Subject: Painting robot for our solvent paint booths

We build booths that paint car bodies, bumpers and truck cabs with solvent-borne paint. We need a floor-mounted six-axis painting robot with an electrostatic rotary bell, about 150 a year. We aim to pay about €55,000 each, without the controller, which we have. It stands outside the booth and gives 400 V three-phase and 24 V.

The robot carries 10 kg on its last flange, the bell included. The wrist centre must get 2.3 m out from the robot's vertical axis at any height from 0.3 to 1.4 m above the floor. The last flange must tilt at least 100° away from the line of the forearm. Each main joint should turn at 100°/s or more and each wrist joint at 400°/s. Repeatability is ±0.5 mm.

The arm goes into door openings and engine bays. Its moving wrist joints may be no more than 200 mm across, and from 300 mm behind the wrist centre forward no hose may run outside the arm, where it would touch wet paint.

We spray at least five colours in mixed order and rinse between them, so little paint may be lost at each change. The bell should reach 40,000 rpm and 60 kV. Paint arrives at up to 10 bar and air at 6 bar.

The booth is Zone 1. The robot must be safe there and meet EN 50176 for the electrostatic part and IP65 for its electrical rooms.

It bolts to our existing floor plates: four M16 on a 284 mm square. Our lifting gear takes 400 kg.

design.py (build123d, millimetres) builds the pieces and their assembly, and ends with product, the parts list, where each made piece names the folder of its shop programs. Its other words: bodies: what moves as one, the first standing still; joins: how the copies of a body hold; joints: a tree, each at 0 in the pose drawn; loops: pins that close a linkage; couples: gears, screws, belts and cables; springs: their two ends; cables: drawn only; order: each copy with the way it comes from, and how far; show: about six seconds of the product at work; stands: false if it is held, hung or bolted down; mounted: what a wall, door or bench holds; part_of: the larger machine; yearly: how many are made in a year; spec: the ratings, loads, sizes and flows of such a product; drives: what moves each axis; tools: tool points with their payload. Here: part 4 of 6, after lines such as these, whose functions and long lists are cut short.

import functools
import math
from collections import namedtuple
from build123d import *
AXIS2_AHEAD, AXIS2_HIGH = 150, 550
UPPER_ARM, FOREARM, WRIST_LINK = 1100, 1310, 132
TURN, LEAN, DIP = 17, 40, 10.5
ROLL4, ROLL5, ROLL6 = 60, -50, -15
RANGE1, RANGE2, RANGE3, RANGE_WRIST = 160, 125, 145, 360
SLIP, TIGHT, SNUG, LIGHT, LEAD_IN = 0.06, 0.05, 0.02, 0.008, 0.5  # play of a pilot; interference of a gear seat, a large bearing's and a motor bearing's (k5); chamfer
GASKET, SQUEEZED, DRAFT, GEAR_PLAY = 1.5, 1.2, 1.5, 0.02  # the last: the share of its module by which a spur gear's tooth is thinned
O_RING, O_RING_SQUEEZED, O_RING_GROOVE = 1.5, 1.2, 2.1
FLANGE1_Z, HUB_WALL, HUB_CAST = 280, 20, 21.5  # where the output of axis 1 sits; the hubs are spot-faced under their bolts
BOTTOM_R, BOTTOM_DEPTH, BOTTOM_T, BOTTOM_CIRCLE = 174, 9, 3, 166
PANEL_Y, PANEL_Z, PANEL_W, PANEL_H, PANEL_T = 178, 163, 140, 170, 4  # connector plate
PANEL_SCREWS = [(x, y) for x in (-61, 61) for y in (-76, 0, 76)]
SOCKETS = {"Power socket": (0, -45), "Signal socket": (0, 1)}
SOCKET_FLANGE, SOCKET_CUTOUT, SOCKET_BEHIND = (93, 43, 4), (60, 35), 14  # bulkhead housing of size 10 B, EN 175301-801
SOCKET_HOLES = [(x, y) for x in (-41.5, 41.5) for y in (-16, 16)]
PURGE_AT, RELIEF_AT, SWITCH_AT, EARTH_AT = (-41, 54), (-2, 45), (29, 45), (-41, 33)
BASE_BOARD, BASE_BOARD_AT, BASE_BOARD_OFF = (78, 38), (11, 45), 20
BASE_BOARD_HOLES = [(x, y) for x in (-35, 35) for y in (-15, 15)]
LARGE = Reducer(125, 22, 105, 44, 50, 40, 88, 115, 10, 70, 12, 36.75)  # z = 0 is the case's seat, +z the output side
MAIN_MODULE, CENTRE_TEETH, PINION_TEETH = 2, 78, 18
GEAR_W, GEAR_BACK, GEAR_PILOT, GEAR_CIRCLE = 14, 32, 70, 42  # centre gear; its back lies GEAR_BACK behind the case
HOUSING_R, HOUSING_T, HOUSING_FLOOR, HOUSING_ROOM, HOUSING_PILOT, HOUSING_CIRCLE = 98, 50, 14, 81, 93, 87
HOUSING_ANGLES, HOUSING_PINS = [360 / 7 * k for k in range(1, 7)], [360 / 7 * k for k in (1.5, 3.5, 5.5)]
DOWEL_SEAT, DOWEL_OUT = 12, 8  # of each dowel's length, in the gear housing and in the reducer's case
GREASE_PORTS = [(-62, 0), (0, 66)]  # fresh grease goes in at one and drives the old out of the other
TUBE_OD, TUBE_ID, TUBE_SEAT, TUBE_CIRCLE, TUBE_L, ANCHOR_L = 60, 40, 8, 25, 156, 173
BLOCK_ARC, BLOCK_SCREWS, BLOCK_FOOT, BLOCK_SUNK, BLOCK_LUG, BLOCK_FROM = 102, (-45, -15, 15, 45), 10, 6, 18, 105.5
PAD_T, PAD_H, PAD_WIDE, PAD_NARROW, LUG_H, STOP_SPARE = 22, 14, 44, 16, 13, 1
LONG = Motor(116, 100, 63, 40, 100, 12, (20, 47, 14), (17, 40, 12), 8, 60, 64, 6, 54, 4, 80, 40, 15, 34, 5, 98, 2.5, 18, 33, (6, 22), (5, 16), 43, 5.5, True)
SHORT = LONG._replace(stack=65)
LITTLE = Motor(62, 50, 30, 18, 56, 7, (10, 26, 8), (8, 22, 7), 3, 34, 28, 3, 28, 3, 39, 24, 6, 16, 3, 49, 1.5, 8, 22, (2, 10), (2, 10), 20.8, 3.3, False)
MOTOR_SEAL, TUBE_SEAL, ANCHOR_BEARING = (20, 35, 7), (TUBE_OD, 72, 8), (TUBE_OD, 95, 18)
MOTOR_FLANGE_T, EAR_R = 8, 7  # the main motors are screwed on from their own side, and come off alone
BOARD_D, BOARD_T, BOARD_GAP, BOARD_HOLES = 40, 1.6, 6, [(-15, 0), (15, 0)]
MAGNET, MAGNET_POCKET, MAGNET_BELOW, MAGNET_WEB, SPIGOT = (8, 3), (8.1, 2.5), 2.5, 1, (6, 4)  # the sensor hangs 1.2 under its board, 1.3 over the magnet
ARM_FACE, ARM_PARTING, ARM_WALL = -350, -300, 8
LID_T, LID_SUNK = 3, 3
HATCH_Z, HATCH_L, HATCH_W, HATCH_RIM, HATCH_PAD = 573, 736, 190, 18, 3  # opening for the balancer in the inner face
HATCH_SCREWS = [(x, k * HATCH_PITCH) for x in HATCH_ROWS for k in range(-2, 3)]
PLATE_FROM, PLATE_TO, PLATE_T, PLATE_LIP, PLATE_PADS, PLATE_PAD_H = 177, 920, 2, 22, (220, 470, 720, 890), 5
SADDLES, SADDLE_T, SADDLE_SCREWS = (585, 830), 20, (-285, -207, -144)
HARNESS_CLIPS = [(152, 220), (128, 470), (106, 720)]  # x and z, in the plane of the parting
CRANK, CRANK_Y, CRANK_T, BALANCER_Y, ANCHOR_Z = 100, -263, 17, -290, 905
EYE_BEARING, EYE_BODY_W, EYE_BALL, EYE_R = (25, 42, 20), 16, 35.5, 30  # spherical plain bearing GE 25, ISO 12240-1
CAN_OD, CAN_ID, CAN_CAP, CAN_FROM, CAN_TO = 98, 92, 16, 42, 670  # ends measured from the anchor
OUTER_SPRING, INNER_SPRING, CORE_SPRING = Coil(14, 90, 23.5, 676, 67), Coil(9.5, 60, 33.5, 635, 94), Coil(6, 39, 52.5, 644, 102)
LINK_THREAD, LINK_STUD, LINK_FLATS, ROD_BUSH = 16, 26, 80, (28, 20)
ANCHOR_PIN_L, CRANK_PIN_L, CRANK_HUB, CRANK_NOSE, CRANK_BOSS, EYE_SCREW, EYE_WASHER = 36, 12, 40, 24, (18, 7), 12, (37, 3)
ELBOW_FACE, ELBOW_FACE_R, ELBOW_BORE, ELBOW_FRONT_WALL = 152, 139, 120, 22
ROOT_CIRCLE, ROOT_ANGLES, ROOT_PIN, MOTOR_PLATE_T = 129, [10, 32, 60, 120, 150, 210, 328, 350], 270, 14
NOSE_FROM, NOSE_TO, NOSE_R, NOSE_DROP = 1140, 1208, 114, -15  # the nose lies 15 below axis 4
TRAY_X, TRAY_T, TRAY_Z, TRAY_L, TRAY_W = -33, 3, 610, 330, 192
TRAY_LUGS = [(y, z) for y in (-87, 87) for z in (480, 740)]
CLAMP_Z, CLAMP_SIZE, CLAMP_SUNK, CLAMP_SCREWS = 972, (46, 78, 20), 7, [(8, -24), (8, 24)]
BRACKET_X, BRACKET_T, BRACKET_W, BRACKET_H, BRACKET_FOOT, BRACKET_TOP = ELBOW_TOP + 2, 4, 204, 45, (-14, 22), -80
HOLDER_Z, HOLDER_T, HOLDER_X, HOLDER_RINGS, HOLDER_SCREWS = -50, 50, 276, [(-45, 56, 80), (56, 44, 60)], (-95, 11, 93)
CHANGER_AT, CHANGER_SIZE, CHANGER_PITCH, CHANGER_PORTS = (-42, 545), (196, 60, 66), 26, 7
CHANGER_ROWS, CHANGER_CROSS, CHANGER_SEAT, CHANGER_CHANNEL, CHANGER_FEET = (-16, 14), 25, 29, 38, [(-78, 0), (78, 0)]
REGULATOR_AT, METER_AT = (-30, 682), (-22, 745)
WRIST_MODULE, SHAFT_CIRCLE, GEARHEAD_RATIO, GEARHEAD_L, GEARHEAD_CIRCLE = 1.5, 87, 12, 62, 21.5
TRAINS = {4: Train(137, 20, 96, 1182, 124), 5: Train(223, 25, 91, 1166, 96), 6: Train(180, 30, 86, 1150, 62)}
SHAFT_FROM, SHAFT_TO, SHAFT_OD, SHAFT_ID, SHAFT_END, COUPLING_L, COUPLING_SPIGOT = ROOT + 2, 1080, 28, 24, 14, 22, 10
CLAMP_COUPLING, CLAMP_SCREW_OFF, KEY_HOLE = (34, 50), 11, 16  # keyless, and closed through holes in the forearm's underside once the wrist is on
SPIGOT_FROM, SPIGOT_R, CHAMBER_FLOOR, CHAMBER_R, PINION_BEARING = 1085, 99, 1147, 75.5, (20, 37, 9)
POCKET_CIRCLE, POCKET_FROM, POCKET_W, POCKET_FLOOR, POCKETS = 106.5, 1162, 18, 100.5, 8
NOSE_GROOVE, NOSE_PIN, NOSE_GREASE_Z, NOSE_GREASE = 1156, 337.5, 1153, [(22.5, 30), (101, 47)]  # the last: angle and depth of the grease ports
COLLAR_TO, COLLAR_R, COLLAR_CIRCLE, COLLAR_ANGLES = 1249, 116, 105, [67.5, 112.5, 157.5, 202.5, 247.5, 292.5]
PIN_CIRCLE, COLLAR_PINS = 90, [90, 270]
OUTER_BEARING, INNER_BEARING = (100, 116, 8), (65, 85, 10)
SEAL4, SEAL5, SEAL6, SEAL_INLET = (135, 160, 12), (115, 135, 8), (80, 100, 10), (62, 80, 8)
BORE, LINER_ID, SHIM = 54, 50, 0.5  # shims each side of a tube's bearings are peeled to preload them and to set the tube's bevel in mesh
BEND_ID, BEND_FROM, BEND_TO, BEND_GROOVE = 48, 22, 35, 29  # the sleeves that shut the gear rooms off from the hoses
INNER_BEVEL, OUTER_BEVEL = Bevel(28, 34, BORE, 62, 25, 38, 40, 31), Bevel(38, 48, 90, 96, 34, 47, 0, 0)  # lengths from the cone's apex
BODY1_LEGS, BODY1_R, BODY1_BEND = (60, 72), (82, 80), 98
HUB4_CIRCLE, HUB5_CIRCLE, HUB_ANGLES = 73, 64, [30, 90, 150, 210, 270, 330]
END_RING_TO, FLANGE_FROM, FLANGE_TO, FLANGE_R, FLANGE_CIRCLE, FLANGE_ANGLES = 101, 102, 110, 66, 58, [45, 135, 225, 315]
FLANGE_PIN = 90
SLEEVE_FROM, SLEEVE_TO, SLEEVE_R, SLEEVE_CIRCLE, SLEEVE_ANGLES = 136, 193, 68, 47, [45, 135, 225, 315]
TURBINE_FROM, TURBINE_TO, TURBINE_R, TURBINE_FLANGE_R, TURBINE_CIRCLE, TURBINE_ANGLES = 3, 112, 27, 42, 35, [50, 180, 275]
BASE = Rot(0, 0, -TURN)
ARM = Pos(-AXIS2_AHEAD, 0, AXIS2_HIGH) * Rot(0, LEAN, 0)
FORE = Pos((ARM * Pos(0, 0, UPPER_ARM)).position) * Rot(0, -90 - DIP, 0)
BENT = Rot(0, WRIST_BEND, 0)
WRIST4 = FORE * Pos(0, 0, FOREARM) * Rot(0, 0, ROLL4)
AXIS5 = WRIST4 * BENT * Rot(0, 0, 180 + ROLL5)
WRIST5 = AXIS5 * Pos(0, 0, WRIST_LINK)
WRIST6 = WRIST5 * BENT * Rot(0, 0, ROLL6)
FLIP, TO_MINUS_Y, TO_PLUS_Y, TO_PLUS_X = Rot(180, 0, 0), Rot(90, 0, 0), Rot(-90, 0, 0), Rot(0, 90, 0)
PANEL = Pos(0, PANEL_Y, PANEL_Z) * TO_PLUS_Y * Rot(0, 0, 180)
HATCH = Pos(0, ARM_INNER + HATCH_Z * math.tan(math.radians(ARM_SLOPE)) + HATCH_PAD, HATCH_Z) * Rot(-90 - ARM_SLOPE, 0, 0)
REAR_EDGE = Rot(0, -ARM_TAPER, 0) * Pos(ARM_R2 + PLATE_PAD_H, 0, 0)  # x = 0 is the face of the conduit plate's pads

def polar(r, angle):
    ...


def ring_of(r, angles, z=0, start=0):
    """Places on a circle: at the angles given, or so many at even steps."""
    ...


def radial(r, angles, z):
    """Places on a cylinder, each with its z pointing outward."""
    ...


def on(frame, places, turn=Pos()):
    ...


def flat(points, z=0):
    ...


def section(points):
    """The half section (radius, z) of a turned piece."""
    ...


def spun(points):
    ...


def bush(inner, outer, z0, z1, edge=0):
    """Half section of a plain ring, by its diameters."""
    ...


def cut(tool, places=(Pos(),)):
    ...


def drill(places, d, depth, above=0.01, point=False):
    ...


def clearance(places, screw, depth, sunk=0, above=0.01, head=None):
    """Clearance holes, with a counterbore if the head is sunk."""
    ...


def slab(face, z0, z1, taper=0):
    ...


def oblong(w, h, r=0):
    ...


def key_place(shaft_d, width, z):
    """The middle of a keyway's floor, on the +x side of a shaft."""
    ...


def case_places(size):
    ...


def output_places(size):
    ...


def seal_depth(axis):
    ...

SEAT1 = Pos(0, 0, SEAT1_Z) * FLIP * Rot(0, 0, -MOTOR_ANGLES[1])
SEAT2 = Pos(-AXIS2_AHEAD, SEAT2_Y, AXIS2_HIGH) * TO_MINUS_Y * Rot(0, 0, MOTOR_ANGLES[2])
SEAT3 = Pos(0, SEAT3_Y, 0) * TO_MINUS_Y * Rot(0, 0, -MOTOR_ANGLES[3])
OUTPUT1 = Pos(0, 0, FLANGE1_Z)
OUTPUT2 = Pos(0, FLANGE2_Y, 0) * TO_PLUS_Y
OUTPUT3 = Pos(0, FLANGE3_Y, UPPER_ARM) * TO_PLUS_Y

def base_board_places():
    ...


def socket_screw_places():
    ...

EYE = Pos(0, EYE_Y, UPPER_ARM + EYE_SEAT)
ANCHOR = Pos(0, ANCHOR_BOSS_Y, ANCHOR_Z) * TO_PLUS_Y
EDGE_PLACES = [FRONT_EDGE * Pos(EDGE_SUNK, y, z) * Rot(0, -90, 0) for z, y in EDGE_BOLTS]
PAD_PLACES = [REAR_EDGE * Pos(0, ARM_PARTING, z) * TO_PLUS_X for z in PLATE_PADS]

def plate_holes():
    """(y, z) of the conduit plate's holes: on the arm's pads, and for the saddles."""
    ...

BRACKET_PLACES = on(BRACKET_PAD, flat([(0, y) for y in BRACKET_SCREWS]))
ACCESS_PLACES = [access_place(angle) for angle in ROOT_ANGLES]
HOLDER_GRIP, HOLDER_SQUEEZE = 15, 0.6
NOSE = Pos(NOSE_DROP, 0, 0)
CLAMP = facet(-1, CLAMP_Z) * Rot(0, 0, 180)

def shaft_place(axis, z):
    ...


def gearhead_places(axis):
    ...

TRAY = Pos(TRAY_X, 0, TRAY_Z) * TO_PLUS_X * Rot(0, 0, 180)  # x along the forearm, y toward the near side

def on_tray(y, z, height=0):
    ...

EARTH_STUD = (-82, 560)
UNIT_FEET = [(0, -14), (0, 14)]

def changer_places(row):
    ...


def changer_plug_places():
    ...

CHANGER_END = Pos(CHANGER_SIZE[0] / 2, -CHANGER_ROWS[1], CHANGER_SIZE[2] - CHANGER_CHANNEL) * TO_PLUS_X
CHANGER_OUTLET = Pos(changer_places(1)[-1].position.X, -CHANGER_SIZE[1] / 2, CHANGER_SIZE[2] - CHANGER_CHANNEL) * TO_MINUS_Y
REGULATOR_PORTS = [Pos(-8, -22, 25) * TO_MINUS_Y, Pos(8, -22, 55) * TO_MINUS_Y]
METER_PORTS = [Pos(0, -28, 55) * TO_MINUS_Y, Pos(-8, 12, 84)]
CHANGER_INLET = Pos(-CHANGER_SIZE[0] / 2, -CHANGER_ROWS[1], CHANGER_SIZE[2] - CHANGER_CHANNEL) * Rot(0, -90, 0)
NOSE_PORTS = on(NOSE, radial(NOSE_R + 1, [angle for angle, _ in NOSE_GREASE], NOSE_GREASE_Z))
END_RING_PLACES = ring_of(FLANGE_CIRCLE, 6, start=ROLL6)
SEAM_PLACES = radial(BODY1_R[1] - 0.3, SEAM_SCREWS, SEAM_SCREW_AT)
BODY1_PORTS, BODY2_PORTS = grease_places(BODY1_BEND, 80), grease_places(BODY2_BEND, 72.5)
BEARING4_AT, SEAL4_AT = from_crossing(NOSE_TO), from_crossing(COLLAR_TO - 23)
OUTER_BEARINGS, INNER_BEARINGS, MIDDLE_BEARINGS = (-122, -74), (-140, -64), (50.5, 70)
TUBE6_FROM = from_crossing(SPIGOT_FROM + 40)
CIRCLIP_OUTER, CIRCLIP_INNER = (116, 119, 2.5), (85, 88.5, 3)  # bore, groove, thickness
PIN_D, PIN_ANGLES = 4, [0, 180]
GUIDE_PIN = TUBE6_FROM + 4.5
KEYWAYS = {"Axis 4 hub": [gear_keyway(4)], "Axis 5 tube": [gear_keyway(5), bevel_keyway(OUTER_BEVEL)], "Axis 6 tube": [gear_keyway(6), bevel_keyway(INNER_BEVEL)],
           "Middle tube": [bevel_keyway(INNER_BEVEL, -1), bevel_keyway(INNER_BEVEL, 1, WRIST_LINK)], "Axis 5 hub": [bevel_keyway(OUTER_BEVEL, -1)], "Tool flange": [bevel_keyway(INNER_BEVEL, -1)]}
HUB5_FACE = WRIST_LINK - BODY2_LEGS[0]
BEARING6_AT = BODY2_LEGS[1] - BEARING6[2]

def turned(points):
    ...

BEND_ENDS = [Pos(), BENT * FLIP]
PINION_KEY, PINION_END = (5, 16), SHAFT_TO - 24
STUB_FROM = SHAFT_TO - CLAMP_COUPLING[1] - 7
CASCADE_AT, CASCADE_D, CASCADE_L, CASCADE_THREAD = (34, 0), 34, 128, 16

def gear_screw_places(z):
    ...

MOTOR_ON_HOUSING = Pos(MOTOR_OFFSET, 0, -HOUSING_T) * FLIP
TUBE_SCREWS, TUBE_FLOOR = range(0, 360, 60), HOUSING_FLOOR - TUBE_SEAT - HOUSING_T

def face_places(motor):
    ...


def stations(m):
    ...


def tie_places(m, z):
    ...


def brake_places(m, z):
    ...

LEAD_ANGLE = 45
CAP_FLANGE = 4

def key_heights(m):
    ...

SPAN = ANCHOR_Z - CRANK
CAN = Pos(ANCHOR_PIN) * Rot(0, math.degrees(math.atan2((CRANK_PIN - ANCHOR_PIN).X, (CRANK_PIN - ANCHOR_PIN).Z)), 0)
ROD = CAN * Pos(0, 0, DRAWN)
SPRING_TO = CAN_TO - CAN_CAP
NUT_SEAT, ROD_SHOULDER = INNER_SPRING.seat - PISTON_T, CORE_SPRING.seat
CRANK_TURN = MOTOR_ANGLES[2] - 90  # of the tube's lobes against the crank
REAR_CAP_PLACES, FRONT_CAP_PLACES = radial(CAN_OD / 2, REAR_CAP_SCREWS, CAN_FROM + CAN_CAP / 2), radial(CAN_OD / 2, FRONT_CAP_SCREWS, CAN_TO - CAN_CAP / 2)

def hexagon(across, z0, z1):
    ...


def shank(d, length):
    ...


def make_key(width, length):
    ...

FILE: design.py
def make_gearhead_output():
    shoulder, end = -GEARHEAD_L - (SHAFT_FROM - ELBOW_FACE + 4), -GEARHEAD_L - 46
    with BuildPart() as carrier:
        revolve(section([(0, -29.1), (16.9, -29.1), (16.9, -GEARHEAD_L + 10.1), (7.5, -GEARHEAD_L + 10.1), (7.5, shoulder + 0.5), (SHAFT_END / 2, shoulder + 0.5), (SHAFT_END / 2, end, 1), (0, end)]), Axis.Z)
        add(key_place(SHAFT_END, PINION_KEY[0], end + 13) * make_key(*PINION_KEY))
    return carrier.part


def make_eye_outer_ring():
    with BuildPart() as ring:
        revolve(section(bush(0, EYE_BEARING[1], -EYE_BODY_W / 2, EYE_BODY_W / 2, 0.6)), Axis.Z)
        Sphere(EYE_BALL / 2 + 0.03, mode=Mode.SUBTRACT)
    return ring.part


def make_eye_inner_ring():
    with BuildPart() as ring:
        Sphere(EYE_BALL / 2)
        Box(EYE_BALL + 1, EYE_BALL + 1, EYE_BEARING[2], mode=Mode.INTERSECT)
        Cylinder(EYE_BEARING[0] / 2, EYE_BALL, mode=Mode.SUBTRACT)
    return ring.part


def make_eye_bolt():  # DIN 580 M16
    with BuildPart() as bolt:
        revolve(section([*shank(16, 27), (8, 0), (17.5, 0), (17.5, 5.4), (4, 12), (0, 12)]), Axis.Z)
        with Locations(Pos(0, 0, 30.5) * TO_MINUS_Y):
            Torus(24.5, 7)
    return bolt.part


ELBOW_TILT, ELBOW_HIGH, ELBOW_REACH, FITTING_HIGH, VALVE_HIGH = 45, 20, 24, 18, 30


def port_body(thread, length, across, height):
    add(hexagon(across, 0, 6))
    revolve(section([*shank(thread, length), (thread / 2, 0), (across / 2 - 0.3, 0), (across / 2 - 0.3, height, 1), (0, height)]), Axis.Z)


def spout_place(height):
    """The end of a port that swivels on its body, and leans toward -x."""
    return Pos(0, 0, height - 6) * Rot(0, -ELBOW_TILT, 0) * Pos(0, 0, ELBOW_REACH)


def make_fitting(thread, length, across, height, bore_d, elbow=False):
    with BuildPart() as fitting:
        port_body(thread, length, across, height)
        drill([Pos(0, 0, height - 3 * elbow)], bore_d, height + length + 1)
        if elbow:
            add(spout_place(height) * spun(bush(0, 12, -ELBOW_REACH, 0, 1)))
            drill([spout_place(height)], bore_d, ELBOW_REACH)
    return fitting.part


def make_needle_valve(thread, length, needle_to, pilot_d):
    """Pilot air lifts its needle off a seat in the block, and a spring puts it back."""
    with BuildPart() as valve:
        port_body(thread, length, 17, VALVE_HIGH)
        revolve(section(bush(0, 5, -needle_to, -length)), Axis.Z)
        add(spout_place(VALVE_HIGH) * spun(bush(0, pilot_d + 4, -ELBOW_REACH, 0, 1)))
        drill([spout_place(VALVE_HIGH)], pilot_d - 1, 10)
    return valve.part


def make_line_valve(thread, length):
    """The liquid or air passes from end to end, over a seat of its own; the pilot air comes from the side."""
    with BuildPart() as valve:
        port_body(thread, length, 17, VALVE_HIGH + 12)
        add(spout_place(VALVE_HIGH - 6) * spun(bush(0, 8, -ELBOW_REACH, 0, 1)))
        drill([Pos(0, 0, VALVE_HIGH + 12)], 4, VALVE_HIGH + 13 + length)
        drill([spout_place(VALVE_HIGH - 6)], 3, 10)
    return valve.part


def make_speed_probe():
    return turned([(0, TURBINE_TO + 0.5 - SLEEVE_TO), (3.3, TURBINE_TO + 0.5 - SLEEVE_TO), (3.3, -12), (4, -12, 0.5), (4, 0), (5, 0), (5, FITTING_HIGH, 1), (0, FITTING_HIGH)])


def make_clamp_coupling():
    outer, length = CLAMP_COUPLING
    with BuildPart() as coupling:
        revolve(section([(SHAFT_END / 2, -length, LEAD_IN), (outer / 2, -length, 1), (outer / 2, 0, 1), (SHAFT_END / 2, 0, 1)]), Axis.Z)
        cut(slab(oblong(1.5, outer), -length, 0), [Pos(0, outer / 2)])
        drill([Pos(-outer / 2, CLAMP_SCREW_OFF, -length / 2 + side * (length / 4 + k)) * Rot(0, -90, 0) for side in (-1, 1) for k in (-4, 4)], 7, 9)  # its screws' heads
    return coupling.part


def make_bulkhead_socket():
    (length, width, t), (cut_l, cut_w) = SOCKET_FLANGE, SOCKET_CUTOUT
    with BuildPart() as socket:
        extrude(oblong(length, width, 4), t, dir=(0, 0, 1))
        extrude(oblong(73, width, 4), 29, dir=(0, 0, 1))
        extrude(oblong(cut_l - 1, cut_w - 1, 2), PANEL_T + SOCKET_BEHIND, dir=(0, 0, -1))
        cut(slab(oblong(66, 36, 2), 10, 30))
        clearance(flat(SOCKET_HOLES, t), 4, t + 1)
    return socket.part


def make_paint_regulator():
    with BuildPart() as regulator:
        Box(40, 44, 70, align=(Align.CENTER, Align.CENTER, Align.MIN))
        with Locations((0, 0, 90)):
            Box(46, 46, 40)
        drill(on(Pos(), flat(UNIT_FEET), FLIP), 6, 10)
        drill(REGULATOR_PORTS, 10, 11)
        drill(on(Pos(0, 0, 110), flat([(x, y) for x in (-15, 15) for y in (-15, 15)])), 7, 2)
    return regulator.part


def make_flow_meter():
    """The controller counts its gears' teeth, and trims the regulator's pilot air to hold the flow."""
    with BuildPart() as meter:
        Box(44, 56, 84, align=(Align.CENTER, Align.CENTER, Align.MIN))
        add(Pos(6, 28, 62) * TO_PLUS_Y * spun([(0, 0), (25, 0), (25, 26, 3), (12, 26), (12, 23), (0, 23)]))
        drill(on(Pos(), flat(UNIT_FEET), FLIP), 6, 10)
        drill(METER_PORTS, 10, 11)
    return meter.part


def make_cascade():
    """Its sprung contact reaches through the manifold to the turbine."""
    r, foot = CASCADE_THREAD / 2, -2 * CASCADE_THREAD
    return turned([(0, TURBINE_TO - SLEEVE_TO), (3.5, TURBINE_TO - SLEEVE_TO), (3.5, foot), (r, foot, 1), (r, 0), (CASCADE_D / 2, 0), (CASCADE_D / 2, CASCADE_L - 10, 2), (5, CASCADE_L - 10),
                   (5, CASCADE_L - 6), (0, CASCADE_L - 6)])


# ================================================================ where each copy goes, what holds it, and in which order
PLACES, BODIES, JOINS, JOINTS, COUPLES, DRIVES = {}, {"pedestal": []}, [], [], [], []
UP, DOWN = (0, 0, 1), (0, 0, -1)


def xyz(frame, point=(0, 0, 0)):
    return [round(v, 3) for v in (frame * Pos(point)).position]


def way(frame, direction=UP):
    return [round(v, 6) for v in (frame * Pos(direction)).position - frame.position]


def fit(piece, body, places):
    """Books copies of a piece on a body, and gives their names."""
    names = []
    for place in places if isinstance(places, list) else [places]:
        PLACES.setdefault(piece, []).append(place)
        names.append(f"{piece}-{len(PLACES[piece])}")
    BODIES.setdefault(body, []).extend(names)
    return names if isinstance(places, list) else names[0]


def put(copies, frame=None, *moves):
    """A step of the order; each move leads from the copy's place outward, in the frame's coordinates."""
    step = {"put": copies if isinstance(copies, list) else [copies]}
    if len(moves) == 1:
        step.update({"from": way(frame, Vector(moves[0]).normalized()), "travel": round(Vector(moves[0]).length, 2)})
    elif moves:
        step["path"] = [way(frame, move) for move in moves]
    return step


def group(name, steps, frame, *moves):
    """What is built aside, and the step that brings it in."""
    return [{"group": name, "steps": steps}, put("@" + name, frame, *moves)]


def place_on(piece, body, frame, travel, held=None, how="press"):
    """One copy that comes along its own z, and is joined to another if one is named."""
    name = fit(piece, body, frame)
    if held:
        JOINS.append([name, held, how])
    return name, put(name, frame, (0, 0, travel))


def screws(piece, body, places, travel=None, held=None, how="press"):
    """Steps for screws or pins, which come along their own z: those that stand parallel go in together."""
    travel, steps = travel or float(piece.rpartition("x")[2]) + 2, {}
    for name, place in zip(fit(piece, body, places), places):
        steps.setdefault(tuple(round(v, 3) + 0 for v in way(place)), put([], place, (0, 0, travel)))["put"].append(name)
        if held:
            JOINS.append([name, held, how])
    return list(steps.values())


def led_in(piece, body, places, *moves):
    """Steps for screws that are brought to their holes round a corner, one by one; the moves are in each one's own frame."""
    return [put(fit(piece, body, place), place, *moves) for place in places]


def bearing(kind, frame, inner, outer, travel, outer_held="press"):
    """Both rings of a bearing; inner and outer: (body, the copy that seats the ring)."""
    rings = [fit(f"{kind} {side} ring", body, frame) for side, (body, _) in (("inner", inner), ("outer", outer))]
    JOINS.extend([ring, seat, how] for ring, (_, seat), how in zip(rings, (inner, outer), ("press", outer_held)) if how)
    return put(rings, frame, (0, 0, travel))


def hinge(name, parent, child, frame, travel=None):
    JOINTS.append({"name": name, "type": "hinge", "on": parent, "moves": child, "at": xyz(frame), "axis": way(frame), **({"range": travel} if travel else {})})


def covered(cover, gasket, body, seat, thickness, places, screw):
    """A gasket, its cover and their screws, which squeeze it by a fifth."""
    top = seat * Pos(0, 0, SQUEEZED)
    return [place_on(gasket, body, seat, 20)[1], place_on(cover, body, top, 20)[1], *screws(screw, body, on(top * Pos(0, 0, thickness), places))]


def at(frame, z):
    return frame * Pos(0, 0, z)


# ---------------------------------------------------------------- motors
MOTORS = {}

def motor(axis, m, body, frame, turn=0, plug_turn=0):
    """Builds the motor of an axis; gives its steps, its stator and rotor, and its shaft."""
    z, spin, rotor_body = stations(m), frame * Rot(0, 0, turn), f"motor {axis} rotor"
    size, length = ("Main", {LONG: "Long", SHORT: "Short"}[m]) if m.sealed else ("Wrist", "Wrist")
    front, rear = ("Bearing 6204", "Bearing 6203") if m.sealed else ("Bearing 6000", "Bearing 608")
    housing, shaft = fit(f"{length} motor housing", body, frame), fit(f"{length} motor shaft", rotor_body, spin)
    shield_at = at(frame, z.end)
    shield = fit(f"{size} motor shield", body, shield_at)
    stator, stator_in = place_on(f"{length} stator", body, at(frame, z.stack_from), z.end, housing, "glue")
    rotor, rotor_on = place_on(f"{length} rotor", rotor_body, at(spin, z.stack_from), z.top, shaft, "glue")
    keys = [fit(f"Key {key[0]}x{key[0]}x{key[1]}", rotor_body, spin * key_place(d, key[0], height)) for d, key, height in zip((m.nose, m.brake_bore), (m.nose_key, m.brake_key), key_heights(m))]
    JOINS.extend([key, shaft, "press"] for key in keys)
    brake = [fit(f"{size} brake body", body, at(frame, z.brake)), fit(f"{size} brake disc", rotor_body, at(spin, z.brake))]
    JOINS.append([brake[1], shaft, "glue"])
    spindle = [put(shaft), rotor_on, bearing(front, at(frame, m.lip), (rotor_body, shaft), (body, housing), -70),
               bearing(rear, at(frame, z.end - 3), (rotor_body, shaft), (body, shield), 70, None)]
    holder, holder_on = place_on("Magnet holder", rotor_body, at(spin, z.shaft_end), 10, shaft, "glue")
    lead_bush = place_on(f"{size} lead bush", body, shield_at * Pos(*polar(m.lead_at, LEAD_ANGLE), -3), 25, shield, "glue")[1]
    steps = [put(housing), stator_in, *group(f"spindle {axis}", spindle, frame, (0, 0, z.end + 40)),
             place_on(f"{size} wave washer", body, at(frame, z.end - 3 + m.rear[2]), 55)[1], put(shield, frame, (0, 0, 60)), lead_bush,
             put(keys[1], spin, (12, 0, 0)), put(brake, frame, (0, 0, 50)),
             *screws("Cap screw M5x50" if m.sealed else "Cap screw M3x30", body, on(frame, brake_places(m, z.brake + m.brake_l))),
             holder_on, place_on("Encoder magnet", rotor_body, at(spin, z.shaft_end + MAGNET_WEB), 10, holder, "glue")[1],
             *screws("Standoff M2.5x6", body, on(frame, flat(BOARD_HOLES, z.brake + m.brake_l))), place_on("Encoder board", body, at(frame, z.board), 10)[1],
             *screws("Button screw M2.5x6", body, on(frame, flat(BOARD_HOLES, z.board + BOARD_T))), place_on(f"{size} motor cap", body, shield_at, 80)[1],
             *screws("Cap screw M4x25" if m.sealed else "Cap screw M3x16", body, on(frame, tie_places(m, z.brake - 2 + CAP_FLANGE)))]
    socket, socket_in = place_on("Motor socket", body, at(frame, z.top), 10)
    plug = at(frame, z.top) * Rot(0, 0, plug_turn)
    steps += [socket_in, place_on("Motor plug", body, plug, 14, socket)[1]]
    if m.sealed:
        steps.append(place_on("Motor shaft seal", body, at(frame, -3), -40, housing)[1])
    steps.append(put(keys[0], spin, (12, 0, 0)))
    hinge(rotor_body, body, rotor_body, frame)
    MOTORS[axis] = (m, body, frame, plug)
    return steps, [stator, rotor], shaft


# ---------------------------------------------------------------- main drives
def end_stop(small, body, seat):
    """The block, on four long screws that take the place of four of the case's, and a buffer glued to each side of its lug."""
    frame, width = at(seat, LARGE.flange_t), PAD_NARROW if small else PAD_WIDE
    block, block_on = place_on("Small stop block" if small else "Large stop block", body, frame, 30)
    pads = [frame * Pos(BLOCK_FROM + width / 2, side * (BLOCK_LUG + PAD_T) / 2, BLOCK_FOOT) for side in (-1, 1)]
    return [block_on, *screws("Low screw M10x40", body, on(frame, ring_of(LARGE.case_circle, BLOCK_SCREWS, BLOCK_FOOT - BLOCK_SUNK)), 48),
            *screws("Small stop pad" if small else "Stop pad", body, pads, PAD_H + 2, block, "glue")]


Drive = namedtuple("Drive", "reducer housing fixing motor motor_screws hub bolts tube")


def main_drive(axis, m, body, seat, other, link, output, ratings, plug_turn, flipped):
    """Gives the steps for an axis's reducer, its gear housing and motor and the screws of each, the other link's hub and the output's bolts."""
    size, gear_body = LARGE, f"centre gear {axis}"
    rear = at(seat, -size.rear)
    case, carrier = fit("Large reducer case", body, seat), fit("Large reducer output", other, at(output, size.face) * FLIP)
    input_shaft = fit("Large reducer input", gear_body, seat)
    gear, gear_on = place_on("Centre gear", gear_body, rear, -20)
    unit = [put([case, carrier, input_shaft]), gear_on, *screws("Cap screw M5x16", gear_body, on(rear, gear_screw_places(5.5 - GEAR_BACK), FLIP))]
    reducer = [*group(f"reducer {axis}", unit, seat, (0, 0, 130)), *screws("Cap screw M10x35", body, on(at(seat, size.flange_t), case_places(size)[2:-2])), *end_stop(axis == 3, body, seat)]
    motor_at, half_tooth, rotor_body = rear * MOTOR_ON_HOUSING, 180 / PINION_TEETH, f"motor {axis} rotor"
    motor_steps, pair, shaft = motor(axis, m, body, motor_at, half_tooth, plug_turn)
    pinion, pinion_on = place_on("Motor pinion", rotor_body, at(motor_at, -m.nose_l) * Rot(0, 0, half_tooth), -30, shaft)
    washer = at(motor_at, -m.nose_l) * FLIP
    motor_steps += [pinion_on, place_on("Large washer M6", rotor_body, washer, 5)[1], *screws("Cap screw M6x16", rotor_body, [at(washer, 2)])]
    housing, floor = fit("Gear housing", body, rear), at(rear, -HOUSING_T) * FLIP
    tube, tube_in = place_on("Anchor tube" if axis == 2 else "Cable tube", body, at(rear, TUBE_FLOOR), 50, housing if axis == 2 else None, "glue")
    housing_steps = [put(housing), tube_in, *screws("Cap screw M6x20", body, on(floor, ring_of(TUBE_CIRCLE, TUBE_SCREWS))),
                     *screws("Hardened dowel 6x20", body, on(rear, ring_of(HOUSING_CIRCLE, HOUSING_PINS, -DOWEL_SEAT)), 15, housing),
                     *screws("Set screw M8x10", body, on(at(rear, -HOUSING_T), flat(GREASE_PORTS), FLIP)),
                     place_on("Anchor liner" if axis == 2 else "Cable liner", body, at(rear, -HOUSING_T - 2), 210, tube, "glue")[1]]
    hinge(gear_body, body, gear_body, seat)
    COUPLES.append({"follows": gear_body, "drive": f"axis {axis}", "ratio": size.ratio if flipped else -size.ratio, "between": [input_shaft, carrier], "unit": True})
    COUPLES.append({"follows": rotor_body, "drive": gear_body, "ratio": CENTRE_TEETH / PINION_TEETH, "between": [pinion, gear]})
    DRIVES.append({"joint": f"axis {axis}", "by": pair, **dict(zip(("rated", "peak", "speed"), ratings)), "brake": True})
    fixing = screws("Cap screw M5x50", body, on(at(floor, -10), ring_of(HOUSING_CIRCLE, HOUSING_ANGLES)))
    if axis == 1:  # they come in by the cover's opening, with room for a driver under the barrel's roof
        fixing = [put(fixing[0]["put"], Pos(), (0, 0, 110), (-70, 0, 0), (0, 250, 250))]
    hub = [place_on("Tube seal", other, at(output, -seal_depth(axis)), 60, link)[1]]
    if axis == 2:
        hub.append(bearing("Anchor bearing", at(output, -ANCHOR_BEARING[2]), (body, tube), (other, link), 50, "glue"))
    seats = on(at(output, -HUB_WALL), output_places(size), FLIP)
    return Drive(reducer, housing_steps, fixing, motor_steps, screws("Cap screw M6x20", body, on(at(motor_at, MOTOR_FLANGE_T), face_places(m))), hub,
                 [*screws("Washer M10", other, seats, 5), *screws("Hexagon bolt M10x35", other, on(Pos(), seats, Pos(0, 0, 2)))], tube)


PEDESTAL, SHOULDER = fit("Pedestal", "pedestal", BASE), fit("Shoulder", "shoulder", Pos())
UPPER, ELBOW = fit("Upper arm", "upper arm", ARM), fit("Elbow", "forearm", FORE)
hinge("axis 1", "pedestal", "shoulder", at(Pos(), FLANGE1_Z), [-RANGE1 - TURN, RANGE1 - TURN])
hinge("axis 2", "shoulder", "upper arm", ARM * OUTPUT2, [-RANGE2 - LEAN, RANGE2 - LEAN])
hinge("axis 3", "upper arm", "forearm", ARM * OUTPUT3, [90 + DIP + LEAN - RANGE3, 90 + DIP + LEAN + RANGE3])
# Rated: the motor's torque at standstill, by the whole ratio of 159 and 0.8, or the reducer's rating if that is less.
# With the arm stretched and 10 kg on its flange, the atomizer included, the balancer leaves axis 2 its rated torque, which its 3 kW lift at 120 degrees a second.
DRIVE1 = main_drive(1, SHORT, "shoulder", SEAT1, "pedestal", PEDESTAL, BASE * OUTPUT1, (1000, 2000, 150), 210, True)
DRIVE2 = main_drive(2, LONG, "shoulder", SEAT2, "upper arm", UPPER, ARM * OUTPUT2, (1176, 2940, 120), 180, False)
DRIVE3 = main_drive(3, SHORT, "forearm", FORE * SEAT3, "upper arm", UPPER, ARM * OUTPUT3, (1000, 2000, 150), 180, True)


# ---------------------------------------------------------------- pedestal, shoulder and upper arm
BASE_BOARD_FRAME = at(BASE * PANEL, SQUEEZED - BASE_BOARD_OFF) * Pos(BASE_BOARD_AT) * FLIP
HARNESS_CLAMP = at(BASE, BOTTOM_DEPTH - SQUEEZED)  # takes the twist of axis 1 off the sockets


def connector_plate():
    outside, inside = at(BASE * PANEL, SQUEEZED + PANEL_T), at(BASE * PANEL, SQUEEZED)
    steps = [put(fit("Connector plate", "pedestal", inside)), *[place_on(name, "pedestal", outside * Pos(where), 25)[1] for name, where in SOCKETS.items()],
             *screws("Cap screw M4x8", "pedestal", on(at(outside, SOCKET_FLANGE[2]), socket_screw_places()), 30),
             *[place_on(name, "pedestal", outside * Pos(where), 14)[1] for name, where in (("Purge inlet", PURGE_AT), ("Relief valve", RELIEF_AT), ("Pressure switch", SWITCH_AT))],
             *screws("Cap screw M6x16", "pedestal", [outside * Pos(EARTH_AT)]), place_on("Nut M6", "pedestal", inside * Pos(EARTH_AT) * FLIP, 15)[1],
             *screws("Standoff M3x20", "pedestal", on(inside, base_board_places(), FLIP)), place_on("Base board", "pedestal", BASE_BOARD_FRAME, 10)[1],
             *screws("Cap screw M3x6", "pedestal", on(at(BASE_BOARD_FRAME, BOARD_T), flat(BASE_BOARD_HOLES)))]
    return [put(fit("Harness clamp", "pedestal", HARNESS_CLAMP), BASE, (0, 0, 110), (0, 260, 0)), *screws("Button screw M8x12", "pedestal", [at(HARNESS_CLAMP, -BOTTOM_T) * FLIP]),
            place_on("Connector gasket", "pedestal", BASE * PANEL, 20)[1], *group("connectors", steps, outside, (0, 0, 60)), *screws("Button screw M6x12", "pedestal", on(outside, flat(PANEL_SCREWS)))]


def eye_bearing(frame, body, eye, pin_body):
    rings = [fit(f"Eye bearing {side} ring", where, frame * TO_PLUS_Y) for side, where in (("outer", body), ("inner", pin_body))]
    JOINS.append([rings[0], eye, "press"])
    return put(rings, frame, (0, 25, 0))


def eye_screw(piece, body, face):
    """Clamps an eye's inner ring to the face that its pin stands on."""
    top = at(face, EYE_BEARING[2])
    return [place_on("Large washer M12", body, top, 5)[1], *screws(piece, body, [at(top, EYE_WASHER[1])])]


SPRINGS = {"Core balancing spring": CORE_SPRING, "Inner balancing spring": INNER_SPRING, "Balancing spring": OUTER_SPRING}
BALANCER_SWUNG, BALANCER_WAY = -2, [(50, 10, 8), (0, 5, 13), (-25, 42, 0), (0, 0, -22), (0, 85, 0)]  # off its pin, the rod's end passes the hatch's rim first, and then the eye


def balancer():
    """Gives the steps that hang it in the arm, and those that tie it to the crank."""
    can = "balancer tube"
    tube, rod, link = fit("Spring tube", can, CAN), fit("Spring rod", "balancer rod", ROD), fit("Spring link", "balancer rod", ROD)
    front, rear = fit("Front cap", can, CAN), fit("Rear cap", can, CAN)
    springs = [place_on(name, can, at(ROD, spring.seat), CAN_TO)[1] for name, spring in SPRINGS.items()]
    steps = [put(rod), place_on("Spring seat", "balancer rod", ROD, -45)[1], place_on("Thin nut M20", "balancer rod", at(ROD, NUT_SEAT) * FLIP, 30)[1], *springs, put(tube, CAN, (0, 0, CAN_TO + 20)),
             *group("front cap", [put(front), place_on("Rod bush", can, at(CAN, SPRING_TO), 25, front)[1]], CAN, (0, 0, 75)),
             *screws("Button screw M8x12", can, on(CAN, FRONT_CAP_PLACES)),
             *group("rear cap", [put(rear), eye_bearing(CAN, can, rear, "upper arm")], CAN, (0, 0, -25)), *screws("Button screw M8x12", can, on(CAN, REAR_CAP_PLACES))]
    hinge("balancer swing", "upper arm", can, CAN * TO_PLUS_Y)
    JOINTS.append({"name": "balancer stroke", "type": "slide", "on": can, "moves": "balancer rod", "at": xyz(at(CAN, CAN_TO)), "axis": way(CAN)})
    frame = Pos(-AXIS2_AHEAD, CRANK_Y, AXIS2_HIGH) * TO_MINUS_Y * Rot(0, 0, 90)
    crank, crank_on = place_on("Crank", "shoulder", frame, 100, DRIVE2.tube, "glue")
    anchor, pin = ARM * ANCHOR, frame * Pos(CRANK, 0, CRANK_T)
    brought = group("balancer", steps, ARM, (0, EYE_BEARING[2] + 1, 0), *BALANCER_WAY)
    brought[-1]["turn"] = {"at": xyz(anchor), "axis": way(anchor), "angle": BALANCER_SWUNG}
    hung = [place_on("Anchor pin", "upper arm", anchor, 45, UPPER)[1], *brought, *eye_screw("Cap screw M12x16", "upper arm", anchor)]
    return hung, [crank_on, *screws("Cap screw M6x20", "shoulder", on(frame, ring_of(TUBE_CIRCLE, 6, CRANK_T, CRANK_TURN))),
                  *group("link", [put(link), eye_bearing(at(ROD, SPAN), "balancer rod", link, "shoulder")], CAN, (0, 0, LINK_STUD + 2), (0, -12, 0), (0, 0, 100), (0, -90, 0)),
                  place_on("Crank pin", "shoulder", pin, 45, crank)[1], *eye_screw("Cap screw M12x45", "shoulder", pin)]


def upper_arm():
    hung, tied = balancer()
    clips = [ARM * Pos(x, ARM_FACE + ARM_WALL, z) * TO_PLUS_Y for x, z in HARNESS_CLIPS]
    steps = [put(UPPER), *DRIVE2.hub, *DRIVE3.hub, *screws("Hexagon bolt M8x12", "upper arm", on(ARM, EDGE_PLACES)), place_on("Eye bolt", "upper arm", ARM * EYE * Rot(0, 0, -35), 30)[1]]
    for (x, z), place in zip(HARNESS_CLIPS, clips):
        clip = fit("Harness clip", "upper arm", place)
        JOINS.append([clip, UPPER, "glue"])
        steps.append(put(clip, ARM, (0, 2, 0), (-x, 0, 0), (0, 0, HATCH_Z - z), (0, 160, 0)))
    steps += [*hung, *covered("Inner cover", "Inner gasket", "upper arm", ARM * HATCH, LID_T, flat(HATCH_SCREWS), "Button screw M6x12")]
    return [*group("upper arm", steps, Pos(), (0, -90, 0)), *DRIVE2.bolts, *tied]


def conduit_plate():
    edge = ARM * REAR_EDGE
    steps = [put(fit("Conduit plate", "upper arm", edge)), put(fit("Conduit saddle", "upper arm", [edge * Pos(PLATE_T, 0, z) for z in SADDLES]), edge, (20, 0, 0)),
             *screws("Tapping screw 4.8x13", "upper arm", [edge * Pos(0, y, z) * Rot(0, -90, 0) for y, z in plate_holes()[1]])]
    return [*group("conduit plate", steps, edge, (40, 0, 0)), *screws("Button screw M8x12", "upper arm", on(ARM, PAD_PLACES, Pos(0, 0, PLATE_T)))]


# ---------------------------------------------------------------- wrist: the angle of each gear in the pose follows from its mate's
INNER_STEP, OUTER_STEP = 180 / INNER_BEVEL.teeth, 180 / OUTER_BEVEL.teeth
MIDDLE_TURN = ROLL6 + INNER_STEP
GEAR_TURN = {4: ROLL4, 5: ROLL4 + 180 + ROLL5 + OUTER_STEP, 6: ROLL4 + 180 + ROLL5 + MIDDLE_TURN + INNER_STEP}
SHAFT_TURN = {axis: t.angle + 180 + 180 / t.pinion - (GEAR_TURN[axis] - t.angle) * t.gear / t.pinion for axis, t in TRAINS.items()}
GEAR_BODY = {4: "first wrist body", 5: "axis 5 tube", 6: "axis 6 tube"}
TUBE5, TUBE6 = (FORE * Pos(0, 0, FOREARM) * Rot(0, 0, GEAR_TURN[axis]) for axis in (5, 6))
MIDDLE = AXIS5 * Rot(0, 0, MIDDLE_TURN)
CLAMP_COUPLINGS = {}


def keys(piece, body, frame, seat):
    """The keys of a hub or tube; they clock its gears as those are pressed on."""
    return [place_on(f"Key {width}x{width}x{length}", body, frame * key_place(seat_d, width, z), 8, seat)[1] for seat_d, (width, length), z in KEYWAYS[piece]]


def bevel(size, body, frame, tube):
    """A bevel gear, pressed on its tube."""
    return place_on("Inner bevel" if size is INNER_BEVEL else "Outer bevel", body, frame, 30, tube)


def shimmed(name, body, frame, bearings, size, travel):
    """The shim that goes in before a tube, and the shim and circlip that follow it; they come from the side that travel points to."""
    ends = [at(frame, bearings[0] - SHIM), at(frame, bearings[1] + size[2])][::1 if travel > 0 else -1]
    clip = at(ends[1], SHIM if travel > 0 else -CIRCLIP_INNER[2])
    return place_on(f"Shim {name}", body, ends[0], travel)[1], [place_on(f"Shim {name}", body, ends[1], travel)[1], place_on(f"Circlip {name}", body, clip, travel)[1]]


def bend_sleeve(name, body, frame):
    rings = fit("O-ring 51x1.5", body, on(frame, BEND_ENDS, Pos(0, 0, -BEND_GROOVE - O_RING_GROOVE / 2)))
    return group(name, [put(fit("Bend sleeve", body, frame)), {"put": rings, "in_place": "opened"}], frame, (0, 0, 25))


def wrist():
    first, second, flange_body, middle_body = "first wrist body", "second wrist body", "tool flange", "middle tube"
    body1, body2 = fit("First wrist body", first, WRIST4), fit("Second wrist body", second, WRIST5)
    hub4, hub5, flange = fit("Axis 4 hub", first, WRIST4), fit("Axis 5 hub", second, AXIS5), fit("Tool flange", flange_body, WRIST6)
    tube5, tube6, middle = fit("Axis 5 tube", GEAR_BODY[5], TUBE5), fit("Axis 6 tube", GEAR_BODY[6], TUBE6), fit("Middle tube", middle_body, MIDDLE)
    nose, collar = fit("Nose", "forearm", FORE), fit("Collar", "forearm", FORE)
    end, axis4 = WRIST5 * BENT, at(FORE, FOREARM)

    end_ring = fit("End ring", second, end)
    sealed_end = [put(end_ring), place_on("Axis 6 seal", second, at(end, END_RING_TO - 1) * FLIP, -15, end_ring)[1]]
    last, last_on = bevel(INNER_BEVEL, flange_body, WRIST6 * FLIP, flange)
    tool_end = [put(flange), *group("end ring", sealed_end, end, (0, 0, -85)), bearing("Axis 6 bearing", at(end, BEARING6_AT), (flange_body, flange), (second, body2), -65),
                place_on("Bearing spacer", flange_body, WRIST6, -50, flange, "glue")[1], *keys("Tool flange", flange_body, WRIST6, flange), last_on,
                *screws("Dowel 5x14", flange_body, on(WRIST6, ring_of(FLANGE_CIRCLE, [FLANGE_PIN], FLANGE_FROM + 1)), 12, flange)]

    # The tubes' bearings are pressed on by their inner rings, and slide into their housings.
    middle_set = [put(middle), *[bearing("Inner tube bearing", at(AXIS5, z), (middle_body, middle), (second, hub5), travel, None) for z, travel in zip(MIDDLE_BEARINGS, (-40, 40))],
                  *keys("Middle tube", middle_body, MIDDLE, middle)]
    middle_in, middle_in_on = bevel(INNER_BEVEL, middle_body, MIDDLE * FLIP, middle)
    middle_out, middle_out_on = bevel(INNER_BEVEL, middle_body, at(MIDDLE, WRIST_LINK), middle)
    shim, closed = shimmed(85, second, AXIS5, MIDDLE_BEARINGS, INNER_BEARING, -60)
    hub5_set = [put(hub5), shim, *group("middle tube", middle_set, AXIS5, (0, 0, -80)), *closed, middle_in_on, middle_out_on, *bend_sleeve("second sleeve", second, WRIST5)]
    seam = fit("Seam ring", first, WRIST4 * BENT)
    sealed_seam = [put(seam), place_on("Axis 5 seal", first, at(WRIST4 * BENT, BODY1_LEGS[1] - 1) * FLIP, -12, seam)[1]]
    driven, driven_on = bevel(OUTER_BEVEL, second, AXIS5 * FLIP, hub5)
    second_set = [put(body2), *screws("Set screw M8x10", second, on(WRIST5, BODY2_PORTS, Pos(0, 0, -0.5))), *group("axis 5 hub", hub5_set, AXIS5, (0, 0, -100)),
                  *screws("Cap screw M5x12", second, on(AXIS5, ring_of(HUB5_CIRCLE, HUB_ANGLES, HUB5_FACE - 3), FLIP)), *group("seam ring", sealed_seam, AXIS5, (0, 0, -60)),
                  bearing("Axis 5 bearing", at(AXIS5, OUTER_BEVEL.back), (second, hub5), (first, body1), -45, "glue"), *keys("Axis 5 hub", second, AXIS5, hub5), driven_on,
                  *group("tool end", tool_end, end, (0, 0, 75)), *screws("Cap screw M5x20", second, on(at(end, END_RING_TO - 7), END_RING_PLACES), 40)]

    tube6_set = [put(tube6), *[bearing("Inner tube bearing", at(axis4, z), (GEAR_BODY[6], tube6), (GEAR_BODY[5], tube5), travel, None) for z, travel in zip(INNER_BEARINGS, (-60, 45))],
                 *keys("Axis 6 tube", GEAR_BODY[6], TUBE6, tube6)]
    inner, inner_on = bevel(INNER_BEVEL, GEAR_BODY[6], TUBE6, tube6)
    outer, outer_on = bevel(OUTER_BEVEL, GEAR_BODY[5], TUBE5, tube5)
    shim, closed = shimmed(85, GEAR_BODY[5], TUBE5, INNER_BEARINGS, INNER_BEARING, 120)
    tube5_set = [put(tube5), shim, *group("axis 6 tube", tube6_set, axis4, (0, 0, 160)), *closed, inner_on,
                 *[bearing("Outer tube bearing", at(axis4, z), (GEAR_BODY[5], tube5), (first, hub4), travel, None) for z, travel in zip(OUTER_BEARINGS, (-75, 60))],
                 *keys("Axis 5 tube", GEAR_BODY[5], TUBE5, tube5)]
    shim, closed = shimmed(116, first, WRIST4, OUTER_BEARINGS, OUTER_BEARING, 75)
    hub4_set = [put(hub4), shim, *group("axis 5 tube", tube5_set, axis4, (0, 0, 140)), *closed, outer_on, *bend_sleeve("first sleeve", first, WRIST4)]
    sealed_collar = [put(collar), place_on("Axis 4 seal", "forearm", at(axis4, SEAL4_AT + SEAL4[2]) * FLIP, -25, collar)[1]]
    steps = [put(body1), *screws("Set screw M8x10", first, on(WRIST4, BODY1_PORTS, Pos(0, 0, -0.5))), *group("axis 4 hub", hub4_set, axis4, (0, 0, -105)),
             *screws("Cap screw M5x12", first, on(WRIST4, ring_of(HUB4_CIRCLE, HUB_ANGLES, -BODY1_LEGS[0] - 4.5), FLIP)),
             *group("second body", second_set, AXIS5, (0, 0, 60)), *screws("Countersunk screw M4x12", first, on(WRIST4 * BENT, SEAM_PLACES)),
             *group("collar", sealed_collar, axis4, (0, 0, -130)), bearing("Axis 4 bearing", at(axis4, BEARING4_AT), (first, hub4), ("forearm", collar), -105, "glue"),
             *keys("Axis 4 hub", first, WRIST4, hub4)]
    gears = {}
    for axis, seat in ((4, hub4), (5, tube5), (6, tube6)):
        gears[axis], gear_on = place_on(f"Axis {axis} gear", GEAR_BODY[axis], at(FORE, TRAINS[axis].z) * Rot(0, 0, GEAR_TURN[axis]), -90, seat)
        steps.append(gear_on)
    steps += [place_on("Hose liner", GEAR_BODY[6], TUBE6, -150)[1], place_on("Guide ring", GEAR_BODY[6], at(TUBE6, TUBE6_FROM), -15)[1],
              *screws("Spring pin 4x6", GEAR_BODY[6], on(TUBE6, radial(INNER_BEVEL.seat / 2 - 6.3, PIN_ANGLES, GUIDE_PIN)), 10, tube6)]

    nose_set = [put(nose), place_on("Inlet seal", "forearm", at(FORE, SPIGOT_FROM + 45), -60, nose)[1], *screws("Button screw M6x12", "forearm", on(FORE, NOSE_PORTS)),
                *screws("Dowel 6x20", "forearm", on(FORE, ring_of(PIN_CIRCLE, COLLAR_PINS, NOSE_TO - 11)), 15, nose)]
    for axis in (6, 5, 4):
        body, frame = f"axis {axis} shaft", FORE * shaft_place(axis, 0) * Rot(0, 0, SHAFT_TURN[axis])
        pinion, pinion_in = place_on(f"Axis {axis} pinion", body, at(frame, CHAMBER_FLOOR), 160)
        JOINS.append([CLAMP_COUPLINGS[axis], pinion, "clamp"])
        nose_set += [*[bearing("Bearing 6904", at(frame, z), (body, pinion), ("forearm", nose), travel) for z, travel in ((CHAMBER_FLOOR - PINION_BEARING[2], 75), (SPIGOT_FROM, -15))],
                     pinion_in, place_on("Circlip 20", body, at(frame, SPIGOT_FROM - 1.2), -35)[1]]
        COUPLES.append({"follows": body, "drive": "axis 4" if axis == 4 else GEAR_BODY[axis], "ratio": -TRAINS[axis].gear / TRAINS[axis].pinion, "between": [pinion, gears[axis]]})
    steps += [*group("nose", nose_set, FORE, (0, 0, -95)), *screws("Cap screw M5x50", "forearm", on(FORE * NOSE, ring_of(COLLAR_CIRCLE, COLLAR_ANGLES, NOSE_FROM + 28), FLIP), 90)]

    # Each axis has its whole range; the controller keeps the sum of the three within 540 degrees each way. That twists the hoses,
    # which lie loose from the adapter through the wrist, the window and their bows over the bay, over the 1.5 m to the conduits' clamp.
    hinge("axis 4", "forearm", first, at(axis4, BEARING4_AT), [-RANGE_WRIST - ROLL4, RANGE_WRIST - ROLL4])
    hinge("axis 5", first, second, at(AXIS5, OUTER_BEVEL.back), [-RANGE_WRIST - ROLL5, RANGE_WRIST - ROLL5])
    hinge("axis 6", second, flange_body, at(WRIST6, BEARING6_AT), [-RANGE_WRIST - ROLL6, RANGE_WRIST - ROLL6])
    hinge(GEAR_BODY[5], first, GEAR_BODY[5], at(axis4, OUTER_BEARINGS[1]))
    hinge(middle_body, second, middle_body, at(AXIS5, MIDDLE_BEARINGS[0]))
    hinge(GEAR_BODY[6], GEAR_BODY[5], GEAR_BODY[6], at(axis4, INNER_BEARINGS[1]))
    # The wrist is a differential: shaft 5 turns with the sum of axes 4 and 5, and shaft 6 with that of all three.
    COUPLES.extend({"follows": follows, "drive": drive, "ratio": 1, "between": between} for follows, drive, between in
                   ((GEAR_BODY[5], "axis 5", [outer, driven]), (middle_body, "axis 6", [middle_out, last]), (GEAR_BODY[6], middle_body, [inner, middle_in])))
    pockets = on(FORE * NOSE, radial(POCKET_CIRCLE, [360 * k / POCKETS for k in range(POCKETS)], POCKET_FROM), Rot(0, -90, 0))
    return [*group("wrist", steps, FORE, (0, 0, 100)), *led_in("Cap screw M6x35", "forearm", pockets, (0, 0, 36), (25, 0, 0))]

def wrist_drive(axis, ratings, plug_to):
    """Motor, gearhead and shaft of a wrist axis, on the motor plate."""
    body, train = f"axis {axis} shaft", TRAINS[axis]
    frame = FORE * shaft_place(axis, ELBOW_FACE - 4 - GEARHEAD_L) * Rot(0, 0, train.angle) * FLIP
    spin = FORE * shaft_place(axis, 0) * Rot(0, 0, SHAFT_TURN[axis])
    steps, pair, shaft = motor(axis, LITTLE, "forearm", frame, plug_turn=train.angle - plug_to)
    case, sun = fit("Gearhead case", "forearm", frame), fit("Gearhead input", f"motor {axis} rotor", frame)
    carrier = fit("Gearhead output", body, at(spin, ELBOW_FACE - 4 - GEARHEAD_L) * FLIP)
    JOINS.append([sun, shaft, "press"])
    steps += [put([case, sun, carrier], frame, (0, 0, -30)), *screws("Cap screw M3x12", "forearm", on(at(frame, -7), face_places(LITTLE), FLIP))]
    tube = fit("Drive tube", body, at(spin, SHAFT_FROM + COUPLING_L))
    stub, stub_in = place_on("Shaft stub", body, at(spin, STUB_FROM), 15, tube, "weld")
    CLAMP_COUPLINGS[axis], clamp_on = place_on("Clamp coupling", body, FORE * shaft_place(axis, SHAFT_TO), 30, stub, "clamp")
    ends = [place_on("Coupling", body, at(spin, SHAFT_FROM), -15, tube, "weld")[1], stub_in, clamp_on]
    hinge(body, "forearm", body, at(spin, SPIGOT_FROM))
    COUPLES.append({"follows": f"motor {axis} rotor", "drive": body, "ratio": -GEARHEAD_RATIO, "between": [sun, carrier], "unit": True})
    DRIVES.append({"joint": f"axis {axis}", "by": pair, **dict(zip(("rated", "peak", "speed"), ratings)), "brake": True, **({"with": f"axis {axis - 1}"} if axis > 4 else {})})
    return [*group(f"motor {axis}", steps, FORE, (0, 0, -60)), *screws("Cap screw M4x20", "forearm", on(at(FORE, ELBOW_FACE), gearhead_places(axis))),
            *group(f"shaft {axis}", [put(tube), *ends], FORE, (0, 0, 40)), *screws("Set screw M5x6", body, on(spin, radial(SHAFT_END / 2 + 6, [90], SHAFT_FROM + COUPLING_L / 2)), 9)]


def forearm():
    plate, plate_at = fit("Motor plate", "forearm", at(FORE, ELBOW_FACE)), at(FORE, ELBOW_FACE)
    motors = [put(plate), *screws("Dowel 6x30", "forearm", on(plate_at, ring_of(ROOT_CIRCLE, [ROOT_PIN], MOTOR_PLATE_T / 2 - 15)), 25, plate),
              *wrist_drive(4, (68, 100, 450), -40), *wrist_drive(5, (50, 80, 500), 50), *wrist_drive(6, (38, 70, 600), 0)]
    tube, tube_on = place_on("Forearm", "forearm", FORE, 950)
    seats = on(FORE, ring_of(ROOT_CIRCLE, ROOT_ANGLES, ELBOW_FACE - ELBOW_FRONT_WALL), FLIP)
    aside = (-8.5, 0, 8.5)  # the ears of motor 3 and its housing pass the side opening nearer to the axis
    steps = [put(ELBOW), *DRIVE3.reducer, *group("housing 3", DRIVE3.housing, FORE, (0, 165, 0), aside, (0, 260, 0)), *DRIVE3.fixing, *group("wrist motors", motors, FORE, (0, 0, 280)),
             tube_on, *screws("Washer M8", "forearm", seats, 300), *screws("Cap screw M8x50", "forearm", on(Pos(), seats, Pos(0, 0, 1.6)), 350),
             *screws("Screw plug", "forearm", on(FORE, ACCESS_PLACES), 40), *group("motor 3", DRIVE3.motor, FORE, (0, 45, 0), aside, (0, 260, 0)), *DRIVE3.motor_screws,
             *screws("Dowel 6x20", "forearm", on(FORE * NOSE, ring_of(POCKET_CIRCLE, [NOSE_PIN], NOSE_FROM - 10)), 15, tube)]
    return [*group("forearm", steps, Pos(), (0, 90, 0)), *DRIVE3.bolts]


# ---------------------------------------------------------------- paint equipment
ON_TRAY = at(FORE * TRAY, TRAY_T)
CHANGER, REGULATOR, METER = (ON_TRAY * on_tray(*where) for where in (CHANGER_AT, REGULATOR_AT, METER_AT))
FLUSH = CHANGER * CHANGER_INLET * Rot(0, 0, 180)
PAINT_PORTS = [CHANGER * CHANGER_OUTLET, *on(REGULATOR, REGULATOR_PORTS), *on(METER, METER_PORTS)]


def paint_equipment():
    under = FORE * TRAY
    steps = [put(fit("Tray", "forearm", under))]
    for piece, where, feet in (("Colour changer", CHANGER_AT, CHANGER_FEET), ("Paint regulator", REGULATOR_AT, UNIT_FEET), ("Flow meter", METER_AT, UNIT_FEET)):
        steps += [place_on(piece, "forearm", ON_TRAY * on_tray(*where), 10)[1], *screws("Button screw M6x12", "forearm", on(under * on_tray(*where), flat(feet), FLIP))]
        if piece == "Colour changer":
            steps += [*screws("Stainless plug M5x6", "forearm", on(CHANGER, changer_plug_places())), *screws("Stainless plug M10x10", "forearm", [CHANGER * CHANGER_END]),
                      *screws("Flush valve", "forearm", [FLUSH], 12), *screws("Colour valve", "forearm", on(CHANGER, changer_places(1)), CHANGER_SEAT + 2),
                      *screws("Paint elbow", "forearm", on(CHANGER, changer_places(0)), 12)]
    steps += [*screws("Push-in fitting", "forearm", PAINT_PORTS, 12), *screws("Cap screw M6x16", "forearm", [under * on_tray(*EARTH_STUD) * FLIP]), place_on("Nut M6", "forearm", ON_TRAY * on_tray(*EARTH_STUD), 15)[1]]
    holder = at(FORE, HOLDER_Z)
    return [*group("tray", steps, FORE, (220, 0, 0)), *screws("Button screw M6x12", "forearm", [ON_TRAY * on_tray(*lug) for lug in TRAY_LUGS]),
            place_on("Tube clamp", "forearm", FORE * CLAMP, 10)[1], *screws("Cap screw M5x20", "forearm", on(FORE * CLAMP, flat(CLAMP_SCREWS, CLAMP_SIZE[2] - CLAMP_SUNK))),
            put(fit("Clamp bracket", "forearm", FORE), FORE, (20, 0, 0)), *screws("Hexagon bolt M8x16", "forearm", on(FORE, BRACKET_PLACES, Pos(0, 0, BRACKET_T))),
            put(fit("Conduit clamp base", "forearm", holder), FORE, (20, 0, 0)), put(fit("Conduit clamp cap", "forearm", holder), FORE, (20, 0, 0)),
            *screws("Cap screw M5x90", "forearm", [holder * Pos(HOLDER_X + HOLDER_GRIP, y, 0) * TO_PLUS_X for y in HOLDER_SCREWS]),
            *screws("Nut M5", "forearm", [holder * Pos(BRACKET_X + BRACKET_H - BRACKET_T, y, 0) * TO_PLUS_X * FLIP for y in HOLDER_SCREWS], 9)]
